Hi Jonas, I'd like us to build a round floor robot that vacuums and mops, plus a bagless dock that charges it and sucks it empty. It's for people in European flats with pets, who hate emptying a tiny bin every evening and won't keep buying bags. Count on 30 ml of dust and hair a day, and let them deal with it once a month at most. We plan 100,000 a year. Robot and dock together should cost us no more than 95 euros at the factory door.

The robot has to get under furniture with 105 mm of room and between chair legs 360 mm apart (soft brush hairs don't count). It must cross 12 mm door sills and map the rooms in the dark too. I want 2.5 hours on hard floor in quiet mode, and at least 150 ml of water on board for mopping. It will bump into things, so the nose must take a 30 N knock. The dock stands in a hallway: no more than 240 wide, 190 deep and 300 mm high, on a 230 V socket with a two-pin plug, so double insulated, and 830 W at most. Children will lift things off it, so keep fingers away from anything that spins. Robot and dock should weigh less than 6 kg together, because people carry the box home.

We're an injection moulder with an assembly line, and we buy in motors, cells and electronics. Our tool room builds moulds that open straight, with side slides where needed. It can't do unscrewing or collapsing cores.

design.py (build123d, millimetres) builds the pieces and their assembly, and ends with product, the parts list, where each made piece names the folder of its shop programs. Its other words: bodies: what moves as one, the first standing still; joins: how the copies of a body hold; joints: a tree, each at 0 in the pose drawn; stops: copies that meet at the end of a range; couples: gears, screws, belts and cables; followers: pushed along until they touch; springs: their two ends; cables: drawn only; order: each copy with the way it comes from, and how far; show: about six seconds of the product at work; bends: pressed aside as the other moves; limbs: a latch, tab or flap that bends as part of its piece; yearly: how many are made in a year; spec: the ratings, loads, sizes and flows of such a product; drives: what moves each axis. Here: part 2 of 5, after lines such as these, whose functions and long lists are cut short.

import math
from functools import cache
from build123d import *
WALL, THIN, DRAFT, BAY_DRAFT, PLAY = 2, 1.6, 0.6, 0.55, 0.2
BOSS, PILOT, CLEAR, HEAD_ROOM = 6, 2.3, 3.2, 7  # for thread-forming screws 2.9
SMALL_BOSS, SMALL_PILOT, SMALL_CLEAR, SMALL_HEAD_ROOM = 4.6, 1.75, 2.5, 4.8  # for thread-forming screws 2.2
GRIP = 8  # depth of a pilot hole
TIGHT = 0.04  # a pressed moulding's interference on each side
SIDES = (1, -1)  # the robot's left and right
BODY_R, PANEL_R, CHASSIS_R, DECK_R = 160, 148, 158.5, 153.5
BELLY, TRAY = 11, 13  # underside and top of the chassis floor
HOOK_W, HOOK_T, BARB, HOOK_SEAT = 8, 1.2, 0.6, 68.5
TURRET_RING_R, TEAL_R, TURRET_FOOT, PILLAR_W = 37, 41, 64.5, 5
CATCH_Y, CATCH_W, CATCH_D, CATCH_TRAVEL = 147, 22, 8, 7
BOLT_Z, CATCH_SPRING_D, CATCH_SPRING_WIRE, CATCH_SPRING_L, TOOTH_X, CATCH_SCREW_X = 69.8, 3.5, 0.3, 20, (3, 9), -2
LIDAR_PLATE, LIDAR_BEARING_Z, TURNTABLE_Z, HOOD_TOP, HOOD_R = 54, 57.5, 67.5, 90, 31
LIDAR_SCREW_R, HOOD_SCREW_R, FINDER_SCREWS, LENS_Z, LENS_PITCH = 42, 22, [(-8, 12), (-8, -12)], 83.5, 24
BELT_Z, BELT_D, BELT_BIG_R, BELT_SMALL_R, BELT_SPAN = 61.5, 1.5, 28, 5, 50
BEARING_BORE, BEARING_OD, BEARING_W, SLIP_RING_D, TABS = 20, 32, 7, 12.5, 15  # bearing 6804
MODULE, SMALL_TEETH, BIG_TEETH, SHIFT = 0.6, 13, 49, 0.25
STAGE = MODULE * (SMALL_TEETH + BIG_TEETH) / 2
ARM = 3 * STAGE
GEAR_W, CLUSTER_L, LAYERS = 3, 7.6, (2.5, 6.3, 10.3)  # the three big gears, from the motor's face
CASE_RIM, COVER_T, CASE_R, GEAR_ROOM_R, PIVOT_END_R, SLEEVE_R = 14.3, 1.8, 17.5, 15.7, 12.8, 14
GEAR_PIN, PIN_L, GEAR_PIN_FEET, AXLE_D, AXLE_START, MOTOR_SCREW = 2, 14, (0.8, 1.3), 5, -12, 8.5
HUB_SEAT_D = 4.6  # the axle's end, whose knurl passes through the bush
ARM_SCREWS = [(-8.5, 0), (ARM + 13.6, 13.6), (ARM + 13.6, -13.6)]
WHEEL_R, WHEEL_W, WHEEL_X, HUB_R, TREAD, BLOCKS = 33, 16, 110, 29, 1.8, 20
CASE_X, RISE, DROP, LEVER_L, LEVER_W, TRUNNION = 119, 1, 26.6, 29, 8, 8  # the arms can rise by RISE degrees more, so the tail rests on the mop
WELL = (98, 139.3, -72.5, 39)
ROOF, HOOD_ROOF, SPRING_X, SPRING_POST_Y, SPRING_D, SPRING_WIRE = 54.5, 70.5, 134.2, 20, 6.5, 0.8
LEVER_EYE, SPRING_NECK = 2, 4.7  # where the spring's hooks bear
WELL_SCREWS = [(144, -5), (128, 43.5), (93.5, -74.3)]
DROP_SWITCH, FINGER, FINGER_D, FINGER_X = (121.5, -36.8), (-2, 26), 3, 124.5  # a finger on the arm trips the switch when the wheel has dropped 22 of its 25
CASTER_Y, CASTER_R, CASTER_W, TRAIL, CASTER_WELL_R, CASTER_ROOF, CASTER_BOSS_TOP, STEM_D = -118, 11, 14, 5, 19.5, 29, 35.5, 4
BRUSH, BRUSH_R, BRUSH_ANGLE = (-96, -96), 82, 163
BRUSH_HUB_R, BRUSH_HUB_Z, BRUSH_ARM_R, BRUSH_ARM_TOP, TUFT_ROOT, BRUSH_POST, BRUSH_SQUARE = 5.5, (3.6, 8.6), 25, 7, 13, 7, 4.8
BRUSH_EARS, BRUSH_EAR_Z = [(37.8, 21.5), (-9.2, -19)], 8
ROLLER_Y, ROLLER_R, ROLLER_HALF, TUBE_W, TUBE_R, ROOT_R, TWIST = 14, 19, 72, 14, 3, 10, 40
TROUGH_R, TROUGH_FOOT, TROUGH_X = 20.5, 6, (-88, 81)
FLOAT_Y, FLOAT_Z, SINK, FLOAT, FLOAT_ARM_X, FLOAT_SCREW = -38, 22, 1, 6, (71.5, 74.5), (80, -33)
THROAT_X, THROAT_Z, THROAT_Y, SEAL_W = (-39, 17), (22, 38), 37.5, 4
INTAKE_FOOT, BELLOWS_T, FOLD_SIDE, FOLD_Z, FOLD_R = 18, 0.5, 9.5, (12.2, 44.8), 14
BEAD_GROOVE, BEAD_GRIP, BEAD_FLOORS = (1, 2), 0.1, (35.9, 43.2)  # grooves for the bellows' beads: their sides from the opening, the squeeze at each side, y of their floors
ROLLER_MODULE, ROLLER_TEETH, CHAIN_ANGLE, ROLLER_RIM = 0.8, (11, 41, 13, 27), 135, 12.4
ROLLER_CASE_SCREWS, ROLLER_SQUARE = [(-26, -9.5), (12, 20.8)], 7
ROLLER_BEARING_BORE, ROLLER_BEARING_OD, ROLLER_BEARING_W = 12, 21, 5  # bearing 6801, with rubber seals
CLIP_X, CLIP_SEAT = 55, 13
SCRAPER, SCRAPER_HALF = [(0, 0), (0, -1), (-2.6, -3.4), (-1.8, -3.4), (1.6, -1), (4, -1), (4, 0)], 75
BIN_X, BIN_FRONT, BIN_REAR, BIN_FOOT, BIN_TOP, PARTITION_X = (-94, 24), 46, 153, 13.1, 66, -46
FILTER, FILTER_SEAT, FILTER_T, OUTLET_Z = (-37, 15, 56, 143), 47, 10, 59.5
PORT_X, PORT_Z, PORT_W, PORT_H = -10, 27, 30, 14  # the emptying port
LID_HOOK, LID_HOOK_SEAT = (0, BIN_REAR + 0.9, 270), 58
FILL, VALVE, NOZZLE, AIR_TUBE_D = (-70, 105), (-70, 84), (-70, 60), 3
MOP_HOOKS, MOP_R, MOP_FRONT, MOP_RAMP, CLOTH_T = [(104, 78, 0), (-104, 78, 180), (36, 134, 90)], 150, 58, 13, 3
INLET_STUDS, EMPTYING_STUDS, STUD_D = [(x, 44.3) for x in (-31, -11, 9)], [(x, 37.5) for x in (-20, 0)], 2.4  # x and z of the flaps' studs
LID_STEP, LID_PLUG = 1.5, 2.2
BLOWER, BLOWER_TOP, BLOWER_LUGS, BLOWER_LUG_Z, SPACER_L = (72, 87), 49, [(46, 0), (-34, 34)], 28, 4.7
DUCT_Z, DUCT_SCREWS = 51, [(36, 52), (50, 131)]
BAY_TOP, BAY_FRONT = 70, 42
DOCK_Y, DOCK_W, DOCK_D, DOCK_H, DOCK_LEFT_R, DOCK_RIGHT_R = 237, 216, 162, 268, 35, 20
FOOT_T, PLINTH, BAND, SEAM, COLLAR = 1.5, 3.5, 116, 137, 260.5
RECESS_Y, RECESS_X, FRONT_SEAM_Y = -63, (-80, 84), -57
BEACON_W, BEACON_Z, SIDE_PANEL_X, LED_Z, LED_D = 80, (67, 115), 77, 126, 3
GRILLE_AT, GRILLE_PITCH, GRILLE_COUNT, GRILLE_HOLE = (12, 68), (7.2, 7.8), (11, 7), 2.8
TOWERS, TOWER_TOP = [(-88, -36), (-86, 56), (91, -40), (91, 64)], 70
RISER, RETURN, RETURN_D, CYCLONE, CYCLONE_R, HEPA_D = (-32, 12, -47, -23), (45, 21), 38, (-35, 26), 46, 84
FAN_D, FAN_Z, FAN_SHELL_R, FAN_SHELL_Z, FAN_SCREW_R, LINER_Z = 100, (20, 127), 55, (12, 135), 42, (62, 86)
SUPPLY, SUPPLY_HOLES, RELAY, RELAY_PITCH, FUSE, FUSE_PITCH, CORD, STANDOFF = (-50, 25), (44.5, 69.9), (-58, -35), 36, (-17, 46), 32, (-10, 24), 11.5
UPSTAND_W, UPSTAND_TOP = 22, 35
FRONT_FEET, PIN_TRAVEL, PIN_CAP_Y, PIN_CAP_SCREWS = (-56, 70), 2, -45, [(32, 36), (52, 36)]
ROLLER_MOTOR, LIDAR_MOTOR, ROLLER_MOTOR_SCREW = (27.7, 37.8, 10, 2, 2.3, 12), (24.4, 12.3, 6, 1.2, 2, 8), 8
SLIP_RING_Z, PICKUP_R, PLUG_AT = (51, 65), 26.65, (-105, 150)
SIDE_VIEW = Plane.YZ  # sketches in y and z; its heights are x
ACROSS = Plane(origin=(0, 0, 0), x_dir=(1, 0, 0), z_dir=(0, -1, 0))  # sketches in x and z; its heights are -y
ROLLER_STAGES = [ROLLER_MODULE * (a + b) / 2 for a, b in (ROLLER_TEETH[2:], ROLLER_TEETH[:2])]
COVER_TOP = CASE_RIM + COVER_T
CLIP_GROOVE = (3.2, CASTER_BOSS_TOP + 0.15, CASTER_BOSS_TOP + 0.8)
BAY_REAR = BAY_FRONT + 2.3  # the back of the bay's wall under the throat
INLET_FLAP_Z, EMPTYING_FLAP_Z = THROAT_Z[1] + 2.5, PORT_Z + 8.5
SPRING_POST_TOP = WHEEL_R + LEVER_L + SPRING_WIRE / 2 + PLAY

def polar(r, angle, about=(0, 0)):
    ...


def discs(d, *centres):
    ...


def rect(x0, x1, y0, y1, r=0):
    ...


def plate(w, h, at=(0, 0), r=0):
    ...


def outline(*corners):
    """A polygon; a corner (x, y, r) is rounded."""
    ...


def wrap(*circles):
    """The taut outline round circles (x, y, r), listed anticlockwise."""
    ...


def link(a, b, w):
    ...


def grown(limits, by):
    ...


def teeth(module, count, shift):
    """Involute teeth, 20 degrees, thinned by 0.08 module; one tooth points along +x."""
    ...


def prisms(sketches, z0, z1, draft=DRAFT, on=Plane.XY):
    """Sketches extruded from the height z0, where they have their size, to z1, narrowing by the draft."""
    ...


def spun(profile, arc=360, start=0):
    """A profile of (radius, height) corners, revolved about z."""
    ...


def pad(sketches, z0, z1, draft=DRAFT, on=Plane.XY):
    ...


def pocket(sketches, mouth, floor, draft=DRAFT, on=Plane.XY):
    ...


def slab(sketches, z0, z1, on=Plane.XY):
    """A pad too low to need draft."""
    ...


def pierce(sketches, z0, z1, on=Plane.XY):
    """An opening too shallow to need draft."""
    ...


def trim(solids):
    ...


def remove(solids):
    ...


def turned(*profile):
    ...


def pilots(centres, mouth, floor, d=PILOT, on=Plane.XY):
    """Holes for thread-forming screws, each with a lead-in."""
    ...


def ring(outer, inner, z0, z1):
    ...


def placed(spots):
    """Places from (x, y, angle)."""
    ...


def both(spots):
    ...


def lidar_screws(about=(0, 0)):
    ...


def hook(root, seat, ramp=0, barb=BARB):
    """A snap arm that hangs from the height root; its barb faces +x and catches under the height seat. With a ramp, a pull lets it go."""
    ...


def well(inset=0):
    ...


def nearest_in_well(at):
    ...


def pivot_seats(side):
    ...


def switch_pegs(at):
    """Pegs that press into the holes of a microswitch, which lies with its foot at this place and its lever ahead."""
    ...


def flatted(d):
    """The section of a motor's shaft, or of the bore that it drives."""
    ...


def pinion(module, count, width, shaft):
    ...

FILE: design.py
def make_axle_gear():
    with BuildPart() as gear:
        slab(teeth(MODULE, BIG_TEETH, -SHIFT), LAYERS[2], CASE_RIM - 0.3)
        remove(ring(23, 10, CASE_RIM - 1.6, CASE_RIM))
        pierce(discs(AXLE_D - 0.06), LAYERS[2], CASE_RIM)
    return gear.part


def make_side_brush_gear():
    """The side brush's last gear, in one with its post."""
    end = TRAY + COVER_TOP - BRUSH_HUB_Z[0] - 3
    with BuildPart() as gear:
        slab(teeth(MODULE, BIG_TEETH, -SHIFT), LAYERS[2], CASE_RIM - 0.3)
        pad(discs(AXLE_D + 0.2), LAYERS[2], 0.2)
        pad(discs(BRUSH_POST), CASE_RIM - 0.3, end - 2)
        slab(plate(BRUSH_SQUARE, BRUSH_SQUARE, r=0.5), end - 2, end)
        pocket(discs(2.6), 0.2, CASE_RIM)
        pilots([(0, 0)], end, end - 6.5, SMALL_PILOT)
    return gear.part


def gear_bosses(on_case):
    """Bosses that space the two cluster gears, on the case or on its cover, and the blind holes that trap their pins."""
    for k, foot in enumerate(GEAR_PIN_FEET, 1):
        z0, z1 = (WALL, LAYERS[k - 1] - PLAY) if on_case else (CASE_RIM, LAYERS[k - 1] + CLUSTER_L + PLAY)
        pad(discs(5.4, (k * STAGE, 0)), z0, z1)
        pierce(discs(GEAR_PIN - 0.02 if on_case else GEAR_PIN + 0.05, (k * STAGE, 0)), foot if on_case else foot + PIN_L + 0.05, z1)


def gear_room():
    return wrap((0, 0, PIVOT_END_R - 1.8), (STAGE, 0, GEAR_ROOM_R), (ARM, 0, GEAR_ROOM_R), (STAGE, 0, GEAR_ROOM_R))


def motor_holes():
    pierce([discs(6.3), discs(2.3, (0, MOTOR_SCREW), (0, -MOTOR_SCREW))], 0, WALL)


# ======== Wheel modules

def arm_plan():
    x, y = ARM_SCREWS[1]
    return wrap((0, 0, PIVOT_END_R), (STAGE, 0, CASE_R), (x, -y, CASE_R - y), (x, y, CASE_R - y), (STAGE, 0, CASE_R))


def make_arm_case():
    """Gearbox and swing arm; the motor's sleeve is its inner journal. z runs from the motor's face to the cover."""
    with BuildPart() as case:
        pad(arm_plan(), 0, CASE_RIM)
        slab(discs(2 * SLEEVE_R), 0, WALL)
        pad(discs(2 * SLEEVE_R), 0, -23)
        pocket(discs(25.1), -23, 0)
        pocket(gear_room(), CASE_RIM, WALL)
        pad(discs(12.6, (ARM, 0)), WALL, LAYERS[1] - 0.5)
        pad(discs(SMALL_BOSS + 0.6, ARM_SCREWS[0]), WALL, CASE_RIM)
        gear_bosses(True)
        pierce(discs(8.95, (ARM, 0)), 0, 5)  # seat of a sintered bush 5 x 9 x 5
        pierce(discs(AXLE_D + 0.4, (ARM, 0)), 5, LAYERS[1])
        pilots(ARM_SCREWS, CASE_RIM, CASE_RIM - GRIP, SMALL_PILOT)
        pocket(discs(3.4, *ARM_SCREWS[1:]), 0, CASE_RIM - GRIP - 1.3)
        motor_holes()
    return case.part


def arm_cover(side):
    with BuildPart() as cover:
        slab(arm_plan(), CASE_RIM, COVER_TOP)
        slab(link((0, 0), (0, side * LEVER_L), LEVER_W) - discs(LEVER_EYE, (0, side * LEVER_L)), CASE_RIM, COVER_TOP)
        pad(discs(FINGER_D, (FINGER[0], side * FINGER[1])), CASE_RIM, FINGER_X - CASE_X)
        slab(discs(TRUNNION + 3), COVER_TOP, COVER_TOP + 2.1)
        slab(discs(TRUNNION), COVER_TOP + 2.1, WELL[1] - CASE_X)
        pocket(discs(4.4), WELL[1] - CASE_X, COVER_TOP)
        gear_bosses(False)
        pierce([discs(AXLE_D + 0.12, (ARM, 0)), discs(SMALL_CLEAR, *ARM_SCREWS)], CASE_RIM, COVER_TOP)
    return cover.part


def make_left_arm_cover():
    return arm_cover(1)


def make_right_arm_cover():
    return arm_cover(-1)


def axle_profile():
    r, seat, start, collar = AXLE_D / 2, HUB_SEAT_D / 2, AXLE_START, LAYERS[1] - 0.3
    return [(0, start), (seat - 0.5, start), (seat, start + 0.5), (seat, -0.6), (r, -0.1), (r, collar), (r + 0.65, collar), (r + 0.65, collar + 1.6), (r, collar + 1.6), (r, COVER_TOP - 0.5), (r - 0.5, COVER_TOP), (0, COVER_TOP)]


def make_axle():
    with BuildPart() as axle:
        turned(*axle_profile())
    return axle.part


def make_wheel_hub():
    """z runs from the wheel's middle toward the gearbox."""
    half, nose, bore = WHEEL_W / 2, CASE_X - WHEEL_X - 0.3, HUB_SEAT_D / 2 - 0.03
    with BuildPart() as hub:
        turned((bore + 0.07, nose - 0.4), (HUB_SEAT_D / 2 + 0.4, nose), (4.6, nose), (4.75, 1), (HUB_R - 2, 1), (HUB_R - 1.9, half), (HUB_R - 0.1, half), (HUB_R, 0), (HUB_R - 0.1, -half), (HUB_R - 1.9, -half), (HUB_R - 2, -1), (4.75, -1), (4.7, -5), (0, -5), (0, -3.3), (bore, -3.3), (bore, 2))
        pad([Rot(0, 0, 60 * k) * rect(4, HUB_R - 1.5, -0.65, 0.65) for k in range(6)], -1, -5)
    return hub.part


def make_tyre():
    r = WHEEL_R - TREAD
    with BuildPart() as tyre:
        groove = outline((r, -1.4), (WHEEL_R + 1, -2.6), (WHEEL_R + 1, 2.6), (r, 1.4))
        for side in SIDES:
            pad(discs(2 * WHEEL_R) - [Rot(0, 0, 360 * (k + (side > 0) / 2) / BLOCKS) * groove for k in range(BLOCKS)], 0, side * WHEEL_W / 2)
        remove(spun([(0, -WHEEL_W / 2), (HUB_R - 0.1, -WHEEL_W / 2), (HUB_R, 0), (HUB_R - 0.1, WHEEL_W / 2), (0, WHEEL_W / 2)]))
    return tyre.part


def wheel_hood(inset):
    """The part of the housing that stands over the tyre."""
    x0, top, y0, y1 = WELL[0] + inset, HOOD_ROOF - inset, inset - WELL[3], WELL[3] - inset
    side_view = outline((y0 - 1, WHEEL_R), (y1 + 1, WHEEL_R), (y1 + 1, top - 21 + inset / 2), (y1 - 20 + inset / 2, top), (y0 + 20 - inset / 2, top), (y0 - 1, top - 21 + inset / 2))
    return prisms(rect(x0, CASE_X + 2.6 - inset, y0, y1, 3 - inset), WHEEL_R, top)[0] & prisms(side_view, WELL[0] - 1, WELL[1], 0, SIDE_VIEW)[0]


@cache
def make_left_wheel_housing():
    stop = WHEEL_R + CASE_R / math.cos(math.radians(RISE)) + (ARM + WALL) * math.tan(math.radians(RISE))
    lever_end = -ARM + LEVER_W / 2 / math.cos(math.radians(DROP)) + (ROOF - WHEEL_R) * math.tan(math.radians(DROP))
    with BuildPart() as housing:
        pad(well(), WHEEL_R, ROOF)
        add(wheel_hood(0))
        slab([link(at, nearest_in_well(at), 7.6) for at in WELL_SCREWS], WHEEL_R, WHEEL_R + WALL)
        pad(switch_pegs(DROP_SWITCH), ROOF, ROOF + 4.5)
        pad(discs(BOSS, (SPRING_X, SPRING_POST_Y)), ROOF, SPRING_POST_TOP - SPRING_WIRE - 0.4)
        slab(discs(SPRING_NECK, (SPRING_X, SPRING_POST_Y)), SPRING_POST_TOP - SPRING_WIRE - 0.4, SPRING_POST_TOP)
        pocket(well(1.8), WHEEL_R, ROOF - WALL)
        remove(wheel_hood(1.8))
        slab(rect(CASE_X + 2.6, CASE_X + 13, 0, WALL), stop, ROOF - WALL)  # the arm's upper stop
        pivot_seats(1)
        pierce(rect(CASE_X + CASE_RIM - 0.5, CASE_X + COVER_TOP + 0.5, -ARM - LEVER_W / 2 - 1, lever_end) + rect(FINGER_X - 0.5, CASE_X + CASE_RIM, -ARM - LEVER_W / 2 - 1, 0.5 - ARM), ROOF - WALL, ROOF)
        pierce(discs(CLEAR, *WELL_SCREWS), WHEEL_R, WHEEL_R + WALL)
        pilots([(SPRING_X, SPRING_POST_Y)], SPRING_POST_TOP, ROOF - 0.8)
    return housing.part


def make_right_wheel_housing():
    with BuildPart() as housing:
        add(mirror(make_left_wheel_housing(), Plane.YZ, mode=Mode.PRIVATE))
    return housing.part


def make_caster_fork():
    roof, cheek = CASTER_ROOF - 5, CASTER_W / 2 + 0.3
    with BuildPart() as fork:
        slab(discs(2 * CASTER_WELL_R - 2.4), roof, roof + WALL)
        pad(discs(STEM_D + 4.6), roof + WALL, CASTER_ROOF)
        cheeks = prisms([rect(side * (cheek - 0.1), side * (cheek + 2.6), -8, 15) for side in SIDES], roof, CASTER_R - 4)
        add([c & prisms(wrap((TRAIL, CASTER_R, 4), (14, roof + 1, 1), (-7, roof + 1, 1)), -20, 20, 0, SIDE_VIEW)[0] for c in cheeks])
        pierce(discs(STEM_D - 0.04), roof, CASTER_ROOF)
        pierce(discs(2.97, (TRAIL, CASTER_R)), -20, 20, SIDE_VIEW)
    return fork.part


def make_caster_wheel():
    half = CASTER_W / 2
    side = [(1.65, half), (3.3, half), (3.4, 1), (CASTER_R - 2.9, 1), (CASTER_R - 2.8, half), (CASTER_R - 1.6, half), (CASTER_R - 0.4, half - 3)]
    with BuildPart() as wheel:
        turned((1.58, 0), *side, (CASTER_R, 0), *[(r, -z) for r, z in side[::-1]])
    return wheel.part


def caster_pin_profile():
    half = CASTER_W / 2 + 2.85
    return [(0, -half), (1.2, -half), (1.5, 0.3 - half), (1.5, half), (2.4, half), (2.4, half + 1), (0, half + 1)]


def make_caster_pin():
    with BuildPart() as pin:
        turned(*caster_pin_profile())
    return pin.part


def stem_profile():
    r, head, top = STEM_D / 2, CASTER_ROOF - 5, CLIP_GROOVE[2] + 1.35
    return [(0, head - 1.3), (3.2, head - 1.3), (3.2, head), (r, head), (r, top - 0.3), (r - 0.3, top), (0, top)]


def make_caster_stem():
    with BuildPart() as stem:
        turned(*stem_profile())
        remove(ring(STEM_D + 1, *CLIP_GROOVE))  # for a clip DIN 6799 3.2
    return stem.part


# ======== Side brush

def brush_plan(inset=0):
    return link((0, 0), (ARM, 0), 2 * (CASE_R - inset))


def make_side_brush_case():
    with BuildPart() as case:
        pad(brush_plan(), BRUSH_EAR_Z, 0)
        pad(brush_plan(), BRUSH_EAR_Z, CASE_RIM)
        slab([link((x, y), (x * 0.9, y * 0.6), 7.6) for x, y in BRUSH_EARS], BRUSH_EAR_Z - WALL, BRUSH_EAR_Z)
        pocket(brush_plan(CASE_R - GEAR_ROOM_R), CASE_RIM, WALL)
        gear_bosses(True)
        motor_holes()
        pierce([discs(AXLE_D + 0.3, (ARM, 0)), discs(CLEAR, *BRUSH_EARS)], 0, BRUSH_EAR_Z)
    return case.part


def make_side_brush_cover():
    with BuildPart() as cover:
        slab(brush_plan(), CASE_RIM, COVER_TOP)
        pad(discs(BRUSH_POST + 4, (ARM, 0)), COVER_TOP, COVER_TOP + 4)
        slab(brush_plan(CASE_R - GEAR_ROOM_R + 0.1) - brush_plan(CASE_R - GEAR_ROOM_R + 1.2) - plate(2 * CASE_R, 2 * CASE_R, (ARM, 0)), CASE_RIM - 0.7, CASE_RIM)  # tongue that locates the weld
        gear_bosses(False)
        pocket(discs(BRUSH_POST + 0.25, (ARM, 0)), CASE_RIM, COVER_TOP + 4)
    return cover.part


def brush_core():
    """The hub's outside, with the three keys that drive its rubber."""
    z0, z1 = BRUSH_HUB_Z
    return prisms(discs(2 * BRUSH_HUB_R), z1, z0) + prisms([Rot(0, 0, 120 * k) * rect(BRUSH_HUB_R - 1, BRUSH_HUB_R + 3, -0.8, 0.8) for k in range(3)], z1, z1 - 2.6, 0)


def make_side_brush_hub():
    z0, z1 = BRUSH_HUB_Z
    with BuildPart() as hub:
        add(brush_core())
        pierce(plate(BRUSH_SQUARE + 0.1, BRUSH_SQUARE + 0.1), z1 - 2, z1)
        pierce(discs(SMALL_HEAD_ROOM), z0, z0 + 1.7)
        pierce(discs(SMALL_CLEAR), z0, z1)
    return hub.part


def tuft_seats():
    return [Rot(0, 0, 120 * k) * rect(TUFT_ROOT, BRUSH_ARM_R + 1, -2, 2) for k in range(3)]


def make_side_brush_arms():
    """Soft arms that fold away from a sill, on a cone that rides over it; they stay inside the bumper's reach."""
    (z0, z1), r = BRUSH_HUB_Z, 2 * BRUSH_HUB_R
    with BuildPart() as arms:
        turned((0, z0), (BRUSH_HUB_R + 1, z0), (r, BRUSH_ARM_TOP), (r, z1), (0, z1))
        pad([Rot(0, 0, 120 * k) * rect(BRUSH_HUB_R, BRUSH_ARM_R, -3.2, 3.2) for k in range(3)], BRUSH_ARM_TOP, z0)
        pierce(tuft_seats(), z0, z0 + 2)
        remove(brush_core())
    return arms.part


def make_side_brush_tuft():
    z = BRUSH_HUB_Z[0]
    rows = [(TUFT_ROOT, 3.9, z + 1.2, 1.6), (BRUSH_ARM_R + 1, 3.9, z + 1.2, 1.6), (45, 4.6, z + 0.7, 1.4), (62, 6, z - 1, 1.1), (BRUSH_R - 0.2, 8, 0.4, 0.8)]
    with BuildPart() as tuft:
        add(Solid.make_loft([(SIDE_VIEW.offset(x) * plate(w, t, (0, height))).wire() for x, w, height, t in rows], ruled=True))
    return tuft.part


# ======== Roller unit

def trough(r, foot=TROUGH_FOOT):
    """The housing's section: a half round over the roller, on walls that flare to its mouth."""
    flare = (ROLLER_R - foot) * 0.015
    with BuildSketch() as s:
        with BuildLine():
            ThreePointArc(polar(r, 1, (ROLLER_Y, ROLLER_R)), (ROLLER_Y, ROLLER_R + r), polar(r, 179, (ROLLER_Y, ROLLER_R)))
            Polyline(polar(r, 179, (ROLLER_Y, ROLLER_R)), (ROLLER_Y - r - flare, foot), (ROLLER_Y + r + flare, foot), polar(r, 1, (ROLLER_Y, ROLLER_R)))
        make_face()
    return s.sketch


def throat(grow=0):
    return rect(THROAT_X[0] - grow, THROAT_X[1] + grow, THROAT_Z[0] - grow, THROAT_Z[1] + grow, 2 + grow)


def intake(grow=0):
    """The housing's end of the throat: it reaches lower, as it rises with the roller."""
    return rect(THROAT_X[0] - grow, THROAT_X[1] + grow, INTAKE_FOOT - grow, THROAT_Z[1] + grow, 2 + grow)


def bead_groove(opening, grow=0):
    return opening(BEAD_GROOVE[1] + grow) - opening(BEAD_GROOVE[0] - grow)


def float_arm(side):
    return rect(side * (FLOAT_ARM_X[0] - 0.15), side * (FLOAT_ARM_X[1] + 0.15), FLOAT_Y - 3.5, ROLLER_Y - 10)


def make_roller_housing():
    x0, x1 = TROUGH_X
    outer, case_screws = TROUGH_R + WALL, [(ROLLER_Y + u, ROLLER_R + v) for u, v in ROLLER_CASE_SCREWS]
    stop_y = THROAT_Y - 7.5
    stop_top = FLOAT_Z + (DUCT_Z - FLOAT_Z - (stop_y + 1 - FLOAT_Y) * math.sin(math.radians(FLOAT))) / math.cos(math.radians(FLOAT))
    with BuildPart() as housing:
        slab(trough(outer), x0, x1, SIDE_VIEW)
        pad(rect(THROAT_X[0] - 2.3, THROAT_X[1] + 2.3, ROLLER_Y + 5, THROAT_Y + 0.2), TROUGH_FOOT, THROAT_Z[1] + WALL)
        pad(rect(THROAT_X[0] - 3.6, THROAT_X[1] + 3.6, THROAT_Y - 3.4, THROAT_Y + 0.2), TROUGH_FOOT, THROAT_Z[1] + 3.2)  # rim round the bellows' groove
        pad([rect(x1 - 10, x1 + 2, y - 3, y + 3 + (y < 0) * 2) for y, _ in case_screws[:1]], TROUGH_FOOT, case_screws[0][1] + 3)
        pad([rect(x1 - 10, x1 + 2, y - 3.2, y + 3.2) for y, _ in case_screws[1:]], ROLLER_R + 10, case_screws[1][1] + 3)
        pad([rect(x - 6, x + 6, ROLLER_Y - outer - 1.2, ROLLER_Y + outer + 1.2) for x in (CLIP_X, -CLIP_X)], TROUGH_FOOT, CLIP_SEAT)
        pad(plate(16, 2, (PORT_X, stop_y)), THROAT_Z[1] + 1, stop_top)
        for side in SIDES:
            pad(float_arm(side), TROUGH_FOOT, FLOAT_Z + 6)
            pocket(rect(side * (FLOAT_ARM_X[0] - 1), side * (FLOAT_ARM_X[1] + 1), FLOAT_Y - 5, -15.2), TROUGH_FOOT, FLOAT_Z - 2.5)
            slab(discs(4, (FLOAT_Y, FLOAT_Z)), side * (FLOAT_ARM_X[0] + 1), side * (FLOAT_SCREW[0] + 1.5), SIDE_VIEW)
        trim(prisms(rect(x0, x1 + 9, -60, 60), TROUGH_FOOT, 60))
        pierce(rect(x1, x1 + 9, -20, 60), 0, 60)
        remove(prisms(trough(TROUGH_R), x0, x1, 0, SIDE_VIEW)[0] & prisms(rect(x0 + WALL, x1 + 9, -60, 60), TROUGH_FOOT, 60)[0])
        # slot of the bearing cap
        add([rib & prisms(trough(TROUGH_R + 1), x0, x1, 0, SIDE_VIEW)[0] for rib in prisms([rect(x0 + 1, x0 + 9.5, ROLLER_Y + side * 5.9, ROLLER_Y + side * 8.3) for side in SIDES], ROLLER_R + outer, TROUGH_FOOT + 2)])
        pad(rect(x0 + 1, x0 + 9, ROLLER_Y - 0.9, ROLLER_Y + 0.9), ROLLER_R + TROUGH_R + 0.5, ROLLER_R + 6.1)
        pocket(intake(), -THROAT_Y - 0.3, -ROLLER_Y - 5, on=ACROSS)
        pierce(bead_groove(intake), -BEAD_FLOORS[0], -THROAT_Y - 0.3, ACROSS)
        pilots(case_screws, x1, x1 - GRIP - 0.7, on=SIDE_VIEW)
    return housing.part


def roller_shafts():
    """The cluster gear's and the motor's axes, from the roller's."""
    return polar(ROLLER_STAGES[0], CHAIN_ANGLE), polar(sum(ROLLER_STAGES), CHAIN_ANGLE)


def roller_cover_screws():
    return [polar(sum(ROLLER_STAGES) + 9.5, CHAIN_ANGLE), (15, -1.5)]


def roller_gearbox_plan(inset=0):
    cluster, motor = roller_shafts()
    return wrap((0, 0, 13.7 - inset), (*roller_cover_screws()[1], 3.6 - inset), (*cluster, 19.3 - inset), (*motor, 13.4 - inset), (*cluster, 19.3 - inset))


def make_roller_gear_case():
    """Closes the housing's drive end. z runs outward from that end."""
    (cluster, motor), seat, r = roller_shafts(), WALL - ROLLER_BEARING_W, ROLLER_BEARING_OD / 2 - TIGHT
    with BuildPart() as case:
        slab([Pos(-ROLLER_Y, -ROLLER_R) * trough(TROUGH_R + WALL)] + [link(at, (at[0] * 0.7, at[1] * 0.7), 7) for at in ROLLER_CASE_SCREWS], 0, WALL)
        pad(roller_gearbox_plan(), 0, ROLLER_RIM)
        pad(discs(ROLLER_BEARING_OD + 2 * WALL), 0, seat - THIN)
        slab(discs(6.4, cluster), 0, -2.2)
        pocket(roller_gearbox_plan(1.8), ROLLER_RIM, WALL)
        pad(discs(SMALL_BOSS + 0.6, *roller_cover_screws()), WALL, ROLLER_RIM)
        pilots(roller_cover_screws(), ROLLER_RIM, ROLLER_RIM - GRIP, SMALL_PILOT)
        # seat of the bearing, behind a lip that keeps hair from its seal
        remove(spun([(0, WALL), (r, WALL), (r, seat), (r - 1.5, seat), (r - 1.5, seat - 0.4), (ROLLER_BEARING_BORE / 2 + PLAY, seat - 0.4), (ROLLER_BEARING_BORE / 2 + PLAY, seat - THIN), (0, seat - THIN)]))
        pierce([discs(10.1, motor), discs(2.8, *[polar(ROLLER_MOTOR_SCREW, CHAIN_ANGLE + 90 * side, motor) for side in SIDES]), discs(CLEAR, *ROLLER_CASE_SCREWS)], 0, WALL)
        pierce(discs(2.97, cluster), -1, WALL)
    return case.part


def make_roller_gear_cover():
    with BuildPart() as cover:
        slab(roller_gearbox_plan(), ROLLER_RIM, ROLLER_RIM + COVER_T)
        slab(discs(7, roller_shafts()[0]), ROLLER_RIM - 0.8, ROLLER_RIM)
        pierce(discs(3.05, roller_shafts()[0]), ROLLER_RIM - 0.8, PIN_L - 0.9)
        pierce(discs(SMALL_CLEAR, *roller_cover_screws()), ROLLER_RIM, ROLLER_RIM + COVER_T)
    return cover.part


def make_roller_pinion():
    return pinion(ROLLER_MODULE, ROLLER_TEETH[0], 5, 2.3)


def make_roller_cluster_gear():
    with BuildPart() as gear:
        slab(teeth(ROLLER_MODULE, ROLLER_TEETH[2], SHIFT), 2.2, 7.4)
        slab(teeth(ROLLER_MODULE, ROLLER_TEETH[1], -SHIFT), 7.4, 11.4)
        remove(ring(26, 9, 9.8, 11.4))
        pierce(discs(3.12), 2.2, 11.4)
    return gear.part


def make_roller_gear():
    r, seat = ROLLER_BEARING_BORE / 2, WALL - ROLLER_BEARING_W
    with BuildPart() as gear:
        slab(teeth(ROLLER_MODULE, ROLLER_TEETH[3], -SHIFT), 2.2, 7.1)
        turned((0, 2.2), (r + 1.2, 2.2), (r + 1.2, WALL), (r + TIGHT, WALL), (r + TIGHT, seat), (r - 0.1, seat - 0.4), (r - 0.15, -5), (0, -5))
        pocket(discs(15), 7.1, 4.6)
        # the socket's mouth flares, so that the roller tips out by its idle end; beyond that it grips 5 of the square
        mouth, grip = plate(ROLLER_SQUARE + 1.1, ROLLER_SQUARE + 1.1, r=1.6), plate(ROLLER_SQUARE + 0.3, ROLLER_SQUARE + 0.3, r=0.8)
        remove(Solid.make_loft([(Pos(0, 0, z) * section).wire() for z, section in ((-5, mouth), (-2.5, grip))], ruled=True))
        pocket(grip, -2.5, 3.2)
    return gear.part


def tube_plan(inset=0):
    return plate(TUBE_W - 2 * inset, TUBE_W - 2 * inset, r=TUBE_R - inset)


def make_roller_tube():
    """Square, so that it is keyed to its caps and its sleeve."""
    with BuildPart() as tube:
        slab(tube_plan() - tube_plan(THIN), -ROLLER_HALF, ROLLER_HALF)
    return tube.part


def chevron(section):
    """A section twisted one way to the roller's middle and back again."""
    face = section.face()
    return [Solid.extrude_linear_with_rotation(Rot(0, 0, TWIST / 2) * face, (0, 0, 0), (0, 0, side * ROLLER_HALF), -side * TWIST) for side in SIDES]


def make_roller_sleeve():
    with BuildPart() as sleeve:
        slab(discs(2 * ROOT_R) - tube_plan(), -ROLLER_HALF, ROLLER_HALF)
        for angle in (0, 180):
            add(chevron(Rot(0, 0, angle) * outline((ROOT_R - 1, -0.9), (ROLLER_R - 0.1, -0.5), (ROLLER_R - 0.1, 0.5), (ROOT_R - 1, 0.9))))
    return sleeve.part


def make_bristle_row():
    r, tufts = ROOT_R, 14
    with BuildPart() as row:
        add(chevron((discs(2 * r + 2.4) - discs(2 * r)) & rect(0, 20, -2.2, 2.2)))
        for z in ((k + 0.5) * ROLLER_HALF / tufts for k in range(-tufts, tufts)):
            add(Rot(0, 0, TWIST * (0.5 - abs(z) / ROLLER_HALF)) * Solid.make_cone(1.2, 1.9, ROLLER_R - r - 0.7, Plane((r + 0.6, 0, z), z_dir=(1, 0, 0))))
    return row.part


def roller_cap(angle):
    turned((0, 0), (12, 0), (12, 2), (4.6, 2), (4.6, 3.5), (0, 3.5))
    pad(Rot(0, 0, angle) * tube_plan(THIN - 0.04), 0, -8)
    pocket(Rot(0, 0, angle) * tube_plan(THIN + 1.2), -8, 0)

def make_roller_drive_cap():
    with BuildPart() as cap:
        roller_cap(180 - CHAIN_ANGLE)
        slab(discs(ROLLER_BEARING_BORE - 0.6), 2, 4)  # it bears on the gear's hub
        pad(plate(ROLLER_SQUARE + 0.1, ROLLER_SQUARE + 0.1, r=1), 4, 11.5)
        pocket(discs(4), 0, 9.8)
    return cap.part


def make_roller_idle_cap():
    with BuildPart() as cap:
        roller_cap(0)
        slab(discs(5.4), -3, 0)
        pierce(discs(2.95), -2, 3.5)
    return cap.part


def make_roller_bearing_cap():
    """x and y lie across the roller, z along it."""
    with BuildPart() as cap:
        pad(rect(-6, 6, TROUGH_FOOT - ROLLER_R, 6, 1), 0, 8)
        pocket(rect(-4.6, 4.6, TROUGH_FOOT - ROLLER_R + 1.4, 4.6), 8, THIN)
        pad(discs(6), THIN, 8)
        pocket(discs(3.25), 0, 8)
    return cap.part


def make_felt_washer():
    with BuildPart() as washer:
        add(ring(10, 3.2, 0, 2))
    return washer.part


def guard_clips():
    reach = TROUGH_R + WALL + 1.15
    return placed([(x, ROLLER_Y + side * reach, -90 * side) for x in (CLIP_X, -CLIP_X) for side in SIDES])


def make_roller_guard():
    z0, z1, rear = TROUGH_FOOT - WALL, TROUGH_FOOT, ROLLER_Y + TROUGH_R + 5.3
    with BuildPart() as guard:
        slab(outline((-13, z0), (rear, z0), (rear, z1), (-16, z1), (-16, z1 - 0.8)), *TROUGH_X, SIDE_VIEW)
        add([at * hook(z1, CLIP_SEAT + 0.05, 0.5) for at in guard_clips()])
        slab([plate(THIN, 2.2, at) for at in both([(CLIP_X + 7, ROLLER_Y + side * (TROUGH_R + 3.5)) for side in SIDES])], z1, z1 + 2.8)  # lugs that locate it endways
        pierce([plate(2 * SCRAPER_HALF, 30, (0, ROLLER_Y), 3)] + [at * rect(-0.2, 2.4, -4.2, 4.2) for at in guard_clips()], z0, z1)
    return guard.part


def make_scraper():
    with BuildPart() as scraper:
        slab(outline(*SCRAPER), -SCRAPER_HALF, SCRAPER_HALF, SIDE_VIEW)
    return scraper.part


def bellows(inset):
    """From behind the bay's wall, out to one fold, which is deepest at the sides, and in to the groove in the roller's housing."""
    rear, front = BAY_FRONT - 0.1, THROAT_Y + 0.4
    middle, half = (rear + front) / 2, 1.1 - inset
    neck, cuff = throat(-0.03 - inset), intake(BEAD_GROOVE[1] + BEAD_GRIP - inset)
    crest = rect(*grown((THROAT_X[0] - FOLD_SIDE, THROAT_X[1] + FOLD_SIDE, *FOLD_Z), -inset), FOLD_R - inset)
    rows = [(BAY_REAR + BELLOWS_T, neck), (rear - inset * 0.9, neck), (middle + half, crest), (middle - half, crest), (front + inset * 0.9, cuff), (BEAD_FLOORS[0], cuff)]
    return Solid.make_loft([(ACROSS.offset(-y) * section).wire() for y, section in rows], ruled=True)


def make_roller_seal():
    """A thin bellows of silicone, 30 Shore A, which lets the roller float by its own weight. A bead at each end is pressed into a groove."""
    with BuildPart() as seal:
        add(bellows(0))
        slab(throat(BEAD_GROOVE[1] + BEAD_GRIP), -BAY_REAR, -BAY_REAR - BELLOWS_T, ACROSS)  # flange under the inlet's foam
        remove(bellows(BELLOWS_T))
        slab(bead_groove(intake, BEAD_GRIP), -BEAD_FLOORS[0], -THROAT_Y - 0.2, ACROSS)
        slab(bead_groove(throat, BEAD_GRIP), -BEAD_FLOORS[1], -BAY_REAR, ACROSS)
    return seal.part


def make_inlet_seal():
    w, h = THROAT_X[1] - THROAT_X[0], THROAT_Z[1] - THROAT_Z[0]
    with BuildPart() as seal:
        slab(plate(w + 2 * SEAL_W, h + 2 * SEAL_W, r=3) - plate(w, h, r=2), 0, 3)
    return seal.part


# ======== Lidar

def pickup_holes(grow=0):
    return discs(1.2 + 2 * grow, *both([(2.8, 0)]))


def make_lidar_base():
    z0, z1, motor, seat = LIDAR_PLATE, LIDAR_PLATE + WALL, (-BELT_SPAN, 0), LIDAR_BEARING_Z
    bore, top = BEARING_OD / 2 + 0.1, seat + BEARING_W
    a, b, c, d = [(*at, 6.5) for at in lidar_screws()]
    with BuildPart() as base:
        slab(wrap(a, b, (*motor, 13.5), c, d), z0, z1)
        pad(discs(9.4, *lidar_screws()), z1, TURRET_FOOT)
        pad(discs(BEARING_OD + 4.2), z1, top)
        remove(spun([(SLIP_RING_D / 2 + 0.08, z0), (SLIP_RING_D / 2 + 0.08, z1), (14.2, z1), (14.3, seat), (bore, seat), (bore + 0.07, top - 0.4), (bore + 0.4, top), (0, top), (0, z0)]))
        slab([Rot(0, 0, 45 * k) * rect(bore - 0.14, bore + 1, -0.6, 0.6) for k in range(8)], seat, top - 1)  # crush ribs that grip the bearing
        slab(Pos(PICKUP_R, 0) * pickup_holes(TIGHT), z1, z1 + 1.8)
        pocket(discs(6.4, *lidar_screws()), z0, TURRET_FOOT - WALL)
        pierce([discs(CLEAR, *lidar_screws()), discs(6.1, motor), discs(2.3, (-BELT_SPAN, MOTOR_SCREW), (-BELT_SPAN, -MOTOR_SCREW))], z0, TURRET_FOOT)
    return base.part


def belt_groove(r):
    """The corners of a vee that holds the belt's middle at the radius r, from below."""
    return [(r + 0.6, BELT_Z - 1.1), (r - BELT_D / 2, BELT_Z - 0.45), (r - BELT_D / 2, BELT_Z + 0.45), (r + 0.6, BELT_Z + 1.1)]


def hood_screws():
    return [(0, side * HOOD_SCREW_R) for side in SIDES]


def make_turntable():
    z0, z1, hub, r, foot = TURNTABLE_Z, TURNTABLE_Z + WALL, BEARING_BORE / 2, BELT_BIG_R, BELT_Z - 2
    shoulder = LIDAR_BEARING_Z + BEARING_W
    with BuildPart() as table:
        turned((2.55, z0), (hub - 2, z0), (hub - 1.88, LIDAR_BEARING_Z), (hub - 0.4, LIDAR_BEARING_Z), (hub - 0.04, LIDAR_BEARING_Z + 0.4), (hub + 0.03, shoulder), (hub + 1.5, shoulder), (hub + 1.5, z0), (r - 2.3, z0), (r - 2.2, foot),
               (r + 0.6, foot), *belt_groove(r), (r + 0.7, z0), (HOOD_R, z0), (HOOD_R, z1), (2.55, z1))
        # code tabs; the first is half as wide, and marks the head's zero
        add([spun([(r - 2.1, foot - 2.3), (r - 0.6, foot - 2.3), (r - 0.6, foot), (r - 2.1, foot)], (180 if k else 90) / TABS, 360 * k / TABS) for k in range(TABS)])
        pierce([discs(SMALL_CLEAR, *hood_screws()), discs(2.2, *FINDER_SCREWS)], z0, z1)
    return table.part


def lens_holes():
    return [(side * LENS_PITCH / 2, LENS_Z) for side in SIDES]


def make_lidar_hood():
    foot = TURNTABLE_Z + WALL
    with BuildPart() as hood:
        turned((0, foot), (HOOD_R, foot), (HOOD_R - 0.2, HOOD_TOP - 0.8), (HOOD_R - 1, HOOD_TOP), (0, HOOD_TOP))
        pocket(discs(2 * HOOD_R - 2 * THIN), foot, HOOD_TOP - THIN)
        pad(discs(SMALL_BOSS, *hood_screws()), HOOD_TOP - THIN, foot)
        pilots(hood_screws(), foot, foot + GRIP, SMALL_PILOT)
        pierce(discs(6.5, *lens_holes()), -HOOD_R - 3, -20, SIDE_VIEW)
    return hood.part


def make_lidar_pulley():
    r = BELT_SMALL_R + 0.6
    with BuildPart() as pulley:
        turned((0, BELT_Z - 3.8), (2.8, BELT_Z - 3.8), (2.8, BELT_Z - 1.9), (r, BELT_Z - 1.9), *belt_groove(BELT_SMALL_R), (r, BELT_Z + 1.9), (0, BELT_Z + 1.9))
        pierce(flatted(LIDAR_MOTOR[4] - 0.04), BELT_Z - 3.8, BELT_Z + 1.9)
    return pulley.part


# ======== Air duct, bin, tank and mop

def duct_plan(inset=0):
    (x, y), r = BLOWER, 24 - inset
    x0, x1, front, back = THROAT_X[0] - 5 + inset, THROAT_X[1] + 5 - inset, 8 + inset, BAY_FRONT - 0.3 - inset
    with BuildSketch() as s:
        with BuildLine():
            Polyline((x - r, y), (x - r, back), (x1, back), (x1, BAY_FRONT + 1.3 - inset), (x0, BAY_FRONT + 1.3 - inset), (x0, front), (x - 10 - inset / 2, front), (x + r, BAY_FRONT + inset / 2), (x + r, y))
            ThreePointArc((x + r, y), (x, y + r), (x - r, y))
        make_face()
    return s.sketch


def make_duct():
    with BuildPart() as duct:
        pad(duct_plan(), DUCT_Z, BIN_TOP)
        slab([link(DUCT_SCREWS[0], (DUCT_SCREWS[0][0], 36), 8), link(DUCT_SCREWS[1], (62, 104), 8)], DUCT_Z, DUCT_Z + WALL)
        pocket(duct_plan(1.8), BIN_TOP, DUCT_Z + 1.8)
        pierce([discs(28, BLOWER), discs(CLEAR, *DUCT_SCREWS)], DUCT_Z, DUCT_Z + WALL)
        pocket(rect(*THROAT_X, BAY_FRONT - 2, BAY_FRONT + 3), BIN_TOP, OUTLET_Z)
    return duct.part


def make_duct_lid():
    with BuildPart() as lid:
        slab(duct_plan(0.15), BIN_TOP, BIN_TOP + WALL)
        slab(duct_plan(1.95) - duct_plan(3.2) - rect(THROAT_X[0] - 1, THROAT_X[1] + 1, BAY_FRONT - 6, BAY_FRONT + 3), BIN_TOP - 1.5, BIN_TOP)  # tongue that locates the weld
    return lid.part


def make_duct_seal():
    with BuildPart() as seal:
        slab(plate(THROAT_X[1] - THROAT_X[0] + 10, BIN_TOP - OUTLET_Z + 9, r=2) - plate(THROAT_X[1] - THROAT_X[0] + 2, BIN_TOP - OUTLET_Z + 1), 0, 4)
    return seal.part


def make_blower_seal():
    with BuildPart() as seal:
        add(ring(37, 28, 0, 3))
    return seal.part


def make_exhaust_filter():
    with BuildPart() as foam:
        slab(plate(26, 32, r=1), 0, 8)
    return foam.part


def bin_plan(x0, x1, inset=0):
    return rect(x0, x1, BIN_FRONT + inset, BIN_REAR - inset, 3 - inset) & discs(2 * (BODY_R - 0.4 - inset))


def dust_plan(inset, corner=1.4):
    return rect(PARTITION_X - 0.8 + inset, BIN_X[1] - inset, BIN_FRONT + inset, BIN_REAR - inset, corner)


def tank_plan(inset):
    return bin_plan(BIN_X[0] + inset, PARTITION_X + 0.8 - inset, inset)


def front_holes():
    return [throat(-1), discs(6, NOZZLE), discs(STUD_D, *INLET_STUDS)]


def rear_holes():
    return [plate(PORT_W, PORT_H, (PORT_X, PORT_Z), 3), discs(STUD_D, *EMPTYING_STUDS)]


def make_bin():
    floor = BIN_FOOT + 1.8
    with BuildPart() as tub:
        pad(bin_plan(*BIN_X), BIN_TOP, BIN_FOOT, BAY_DRAFT)
        pocket([dust_plan(THIN), tank_plan(THIN)], BIN_TOP, FILTER_SEAT, BAY_DRAFT)
        pocket([dust_plan(THIN + 1.2), tank_plan(THIN + 0.18)], FILTER_SEAT, floor, BAY_DRAFT)
        pad(placed([LID_HOOK])[0] * rect(0, 1.5, -5, 5), BIN_TOP, LID_HOOK_SEAT)
        pierce(discs(6, VALVE), BIN_FOOT, floor)
        pocket(rect(*THROAT_X, BIN_FRONT - 1, BIN_FRONT + 2.2), BIN_TOP, OUTLET_Z)
        pierce(front_holes(), -BIN_FRONT, -BIN_FRONT - 3.6, ACROSS)
        pierce(rear_holes(), -BIN_REAR, 3.6 - BIN_REAR, ACROSS)
    return tub.part


def make_tank_lid():
    with BuildPart() as lid:
        slab(bin_plan(BIN_X[0], PARTITION_X - 0.1), BIN_TOP, BIN_TOP + WALL)
        slab(tank_plan(THIN + 0.15) - tank_plan(THIN + 1.3), BIN_TOP - 2, BIN_TOP)  # tongue that locates the weld
        pierce(discs(14, FILL), BIN_TOP, BIN_TOP + WALL)
    return lid.part


def outlet_gap():
    return rect(THROAT_X[0] - 1, THROAT_X[1] + 1, BIN_FRONT, BIN_FRONT + 8)


def make_bin_lid():
    top, foot, latch, (x0, x1) = BIN_TOP + WALL, BIN_TOP - 5.5, placed([LID_HOOK])[0], TOOTH_X
    with BuildPart() as lid:
        slab(rect(PARTITION_X + 0.1, BIN_X[1], BIN_FRONT, BODY_R + 5, 3) & discs(2 * BODY_R - 1), BIN_TOP, top)
        slab((discs(2 * BODY_R - 1) - discs(2 * BODY_R - 4.2)) & rect(-24, 22, BIN_REAR, BODY_R), BIN_TOP - 3, BIN_TOP)  # finger lip
        slab(dust_plan(THIN + 0.25), BIN_TOP, BIN_TOP - LID_STEP)  # step that locates it
        pad(dust_plan(THIN + LID_PLUG), BIN_TOP - LID_STEP, foot, BAY_DRAFT)  # plug for the gasket, deeper than the room over the lid
        pocket(dust_plan(THIN + LID_PLUG + 1.2) + outlet_gap(), foot, BIN_TOP)
        pad(discs(3, *[(x, y) for x in (FILTER[0] - 1, FILTER[1] + 1) for y in (75, 135)]), BIN_TOP, FILTER_SEAT + FILTER_T + THIN)  # they hold the filter down
        add(latch * hook(BIN_TOP, LID_HOOK_SEAT - 0.05, 0.5, BARB + PLAY))
        pierce(latch * rect(-0.2, 1.2, -4.2, 4.2), BIN_TOP, top)
        # tooth whose ramp pushes the catch aside as the bin goes in
        slab(outline((x0, CATCH_Y - 0.8), (x1 + 1, CATCH_Y - 0.8), (x1 + 1, CATCH_Y - 12), (x0, CATCH_Y - 1.8)), top, BOLT_Z - PLAY)
    return lid.part


def make_bin_lid_gasket():
    with BuildPart() as gasket:
        slab(dust_plan(THIN + LID_PLUG - 3, 2.4) - dust_plan(THIN + LID_PLUG) - outlet_gap(), 0, 3)
    return gasket.part


def filter_plan(grow=0):
    return rect(*grown(FILTER, grow))


def make_filter_frame():
    top = FILTER_SEAT + FILTER_T + THIN
    with BuildPart() as frame:
        slab(dust_plan(THIN + 0.3), FILTER_SEAT, FILTER_SEAT + THIN)
        pad(filter_plan(1.8), FILTER_SEAT + THIN, top)
        pocket(filter_plan(TIGHT), top, FILTER_SEAT + THIN)  # its draft grips the pack, which pulls out for washing
        pierce([rect(FILTER[0] + 2, FILTER[1] - 2, y, y + 26, 2) for y in (FILTER[2] + 2 + 28.5 * k for k in range(3))], FILTER_SEAT, FILTER_SEAT + THIN)
    return frame.part


def make_filter_seal():
    """A lip that wipes the bin's walls, so that no air passes the filter by."""
    with BuildPart() as seal:
        slab(dust_plan(THIN - 0.2) - filter_plan(1.6), 0, 1)
    return seal.part


def make_primary_filter():
    with BuildPart() as foam:
        slab(filter_plan(-0.1), 0, 2)
    return foam.part


def make_hepa_filter():
    """A pleated pack in its paper frame."""
    pleats, height = 17, FILTER_T - 2
    x0, x1, y0, y1 = grown(FILTER, -1)
    crest = [(y0 + (y1 - y0) * k / (2 * pleats), height * (k % 2)) for k in range(2 * pleats + 1)]
    with BuildPart() as pack:
        slab(filter_plan() - filter_plan(-1), 0, height)
        slab(outline(*[(y, z * 0.85) for y, z in crest], *[(y, z * 0.85 + 1.2) for y, z in crest[::-1]]), x0, x1, SIDE_VIEW)
    return pack.part


def studs(spots, wall):
    """Barbed studs, which are pulled through the bin's wall."""
    r = STUD_D / 2
    add([Pos(x, y) * spun([(0, 0), (r, 0), (r, -wall), (r + 0.45, -wall), (r - 0.4, -wall - 1.4), (0, -wall - 1.4)]) for x, y in spots])


def make_inlet_flap():
    with BuildPart() as flap:
        slab(rect(-29, 29, -19.5, 6.2, 2), 0, 1)
        studs([(sum(THROAT_X) / 2 - x, z - INLET_FLAP_Z) for x, z in INLET_STUDS], 2.7)
    return flap.part


def make_emptying_flap():
    with BuildPart() as flap:
        slab(rect(-PORT_W / 2 - 2, PORT_W / 2 + 2, -PORT_H - 3, 4.4, 2), 0, 1)
        studs([(PORT_X - x, z - EMPTYING_FLAP_Z) for x, z in EMPTYING_STUDS], 2.7)
    return flap.part


def make_fill_plug():
    with BuildPart() as plug:
        turned((0, 0), (5.4, 0), (5.4, -4), (6.7, -4), (7.5, -2.6), (7.2, -2), (7.2, 0), (10, 0), (10, 1.4), (0, 1.4))
        slab(rect(8, 16, -3, 3, 1.5), 0, 1.4)
    return plug.part


def make_air_nozzle():
    """Its spigot plugs 2.8 into the tank's valve and seals on its side, whatever play the bin has. Its tail is a socket that grips the pump's tube, silicone 3 x 2."""
    grip = AIR_TUBE_D / 2 - 0.1
    with BuildPart() as nozzle:
        turned((0.75, -2), (grip - 0.05, -2), (grip, -6.6), (grip + 0.2, -7), (2.4, -7), (2.5, -3.4), (3.4, -1.9), (3.05, -1.6), (3.05, 0), (4.5, 0), (4.5, 0.6), (1.65, 0.6), (1.6, 3.1), (1.3, 3.7), (0.6, 3.7), (0.7, 0))
    return nozzle.part


def mop_plan(inset=0, front=MOP_FRONT):
    return discs(2 * (MOP_R - inset)) & rect(-118 + inset, 118 - inset, front + inset, 2 * MOP_R, 12 - inset)


def mop_tray(inset=0):
    """The plate's outside, inset; ahead of the cloth it rises to the belly as a ramp."""
    nose, floor = MOP_FRONT - MOP_RAMP, CLOTH_T + inset
    side_view = outline((nose + 1.5 * inset, BELLY), (nose + 1.5 * inset, BELLY - 1), (MOP_FRONT + inset / 4, floor), (BODY_R, floor), (BODY_R, BELLY))
    return prisms(mop_plan(inset, nose - 1), BELLY, floor)[0] & prisms(side_view, -BODY_R, BODY_R, 0, SIDE_VIEW)[0]


def valve_notch():
    """Where the tank's valve passes the rim as the bin slides out."""
    return prisms(rect(VALVE[0] - 4, VALVE[0] + 4, VALVE[1] + 20, BODY_R), BELLY, BELLY - 2.6, 0)[0]


def make_mop_plate():
    """Its rim bears on the belly, and three hooks clip it there; a pull lets them go."""
    z = CLOTH_T + WALL
    drips = [(x, VALVE[1]) for x in range(-84, 85, 24)]
    with BuildPart() as mop:
        add(mop_tray())
        remove([mop_tray(WALL), valve_notch()])
        slab(link(drips[0], drips[-1], 14) - link(drips[0], drips[-1], 11.4), z, z + 2.8)  # gutter that spreads the water
        slab(discs(4.4, *drips), z, z + 1.4)  # weirs: it fills from end to end before any hole runs
        add([at * hook(z, TRAY + 0.05, 0.4) for at in placed(MOP_HOOKS)])
        pierce([discs(WALL, *drips)] + [at * rect(-0.2, 2.4, -4.2, 4.2) for at in placed(MOP_HOOKS)], CLOTH_T, z)
        pierce(discs(WALL, *drips), z, z + 1.4)
    return mop.part


def make_mop_cloth():
    with BuildPart() as cloth:
        slab(mop_plan(-1), 0, CLOTH_T)
    return cloth.part


# ======== Dock

def dock_plan(inset=0):
    x, y, left, right = DOCK_W / 2 - inset, DOCK_D / 2 - inset, DOCK_LEFT_R - inset, DOCK_RIGHT_R - inset
    return outline((-x, -y, left), (x, -y, right), (x, y, right), (-x, y, left))


def dock_drum(inset, top=SEAM):
    """The base's drafted outside, inset."""
    return prisms(dock_plan(inset - 0.2), PLINTH, top, 0.52)[0]


def recess(grow=0):
    x0, x1, y = RECESS_X[0] - grow, RECESS_X[1] + grow, RECESS_Y + grow
    return outline((x0, y, 2 + grow), (x0 - 4.2, y - 30), (x1 + 12.6, y - 30), (x1, y, 2 + grow))


def grille():
    (y, z), (dy, dz), (columns, rows) = GRILLE_AT, GRILLE_PITCH, GRILLE_COUNT
    return [(y + dy * (i - (columns - 1 - k % 2) / 2), z + dz * (k + 1 - rows) / 2) for k in range(2 * rows - 1) for i in range(columns - k % 2)]


def riser_plan(grow=0):
    return rect(*grown(RISER, grow), 8 + grow)


def soffit(grow=0):
    """The gutter behind the band, whose floor roofs the recess."""
    return rect(RECESS_X[0] - 5 - grow, RECESS_X[1] + 9 + grow, -DOCK_D, RECESS_Y + 2.2 + grow)


def cord_hole():
    return discs(11.1, CORD) & plate(12, 10, CORD)  # for a strain relief bushing 11.1 x 10


def cord_notch():
    """Open at the foot, so that the housing goes over the wired cord."""
    return prisms(plate(UPSTAND_W + 0.6, 8, (CORD[0], DOCK_D / 2)), PLINTH, UPSTAND_TOP + 0.3)


def make_dock_housing():
    ceiling, mouth = SEAM - WALL, FRONT_SEAM_Y
    with BuildPart() as housing:
        add(dock_drum(0))
        remove(dock_drum(WALL, ceiling))
        add(prisms(soffit(WALL), ceiling, BAND)[0] & dock_drum(1))
        slab(rect(*RECESS_X, RECESS_Y + 2.2, RECESS_Y + 4), BAND - 3, BAND + 1)  # backs the front panel
        pocket(soffit() & dock_plan(2.7), SEAM, BAND + WALL)
        pierce(rect(-DOCK_W, DOCK_W, -DOCK_D, mouth) - rect(*RECESS_X, RECESS_Y + 2.2, 0), PLINTH, BAND)
        slab(rect(2 - BEACON_W / 2, BEACON_W / 2 - 2, RECESS_Y - 1.8, RECESS_Y - PLAY), BAND, BAND - 2.8)  # lip that holds the front panel's top in
        # rim that locates the bin, and collars round the two ports
        slab(dock_plan(3.3) - dock_plan(4.8) - soffit(1), SEAM, SEAM + 2.8)
        slab([riser_plan(5), discs(RETURN_D + 8, RETURN)], SEAM, SEAM + WALL)
        slab(discs(10), SEAM, SEAM + 2.8)  # raised pad that takes the sprue
        pocket(discs(6), ceiling, SEAM + 0.6)
        pad(discs(HEAD_ROOM + 5, *TOWERS), ceiling, TOWER_TOP)
        pocket(discs(HEAD_ROOM + 1.6, *TOWERS), SEAM, TOWER_TOP + WALL)
        pierce(discs(CLEAR, *TOWERS), TOWER_TOP, TOWER_TOP + WALL)
        bars = [plate(RETURN_D, WALL, (RETURN[0], RETURN[1] + 6 * k)) for k in range(-2, 3)]  # gaps of 4 keep even a toddler's fingers from the fan when the bin is off
        pocket([riser_plan(0.2), discs(RETURN_D - 4, RETURN) - bars], ceiling, SEAM + WALL)
        for side in SIDES:
            pierce(discs(GRILLE_HOLE, *grille()), side * (DOCK_W / 2 - 3.5), side * (DOCK_W / 2 + 1), SIDE_VIEW)
        pierce(discs(LED_D - TIGHT, (0, LED_Z)), DOCK_D / 2 + 1, -RECESS_Y - 6, ACROSS)
        remove(cord_notch())
    return housing.part


def fan_screws():
    return [polar(FAN_SCREW_R, 90 + 120 * k, RETURN) for k in range(3)]


def supply_screws():
    return [(SUPPLY[0] + i * SUPPLY_HOLES[0] / 2, SUPPLY[1] + k * SUPPLY_HOLES[1] / 2) for i in SIDES for k in SIDES]


def relay_screws():
    return [(RELAY[0] + side * RELAY_PITCH / 2, RELAY[1]) for side in SIDES]


def fuse_screws():
    return [(FUSE[0], FUSE[1] + side * FUSE_PITCH / 2) for side in SIDES]


def front_screws():
    return [(x, RECESS_Y + 9.5) for x in FRONT_FEET]
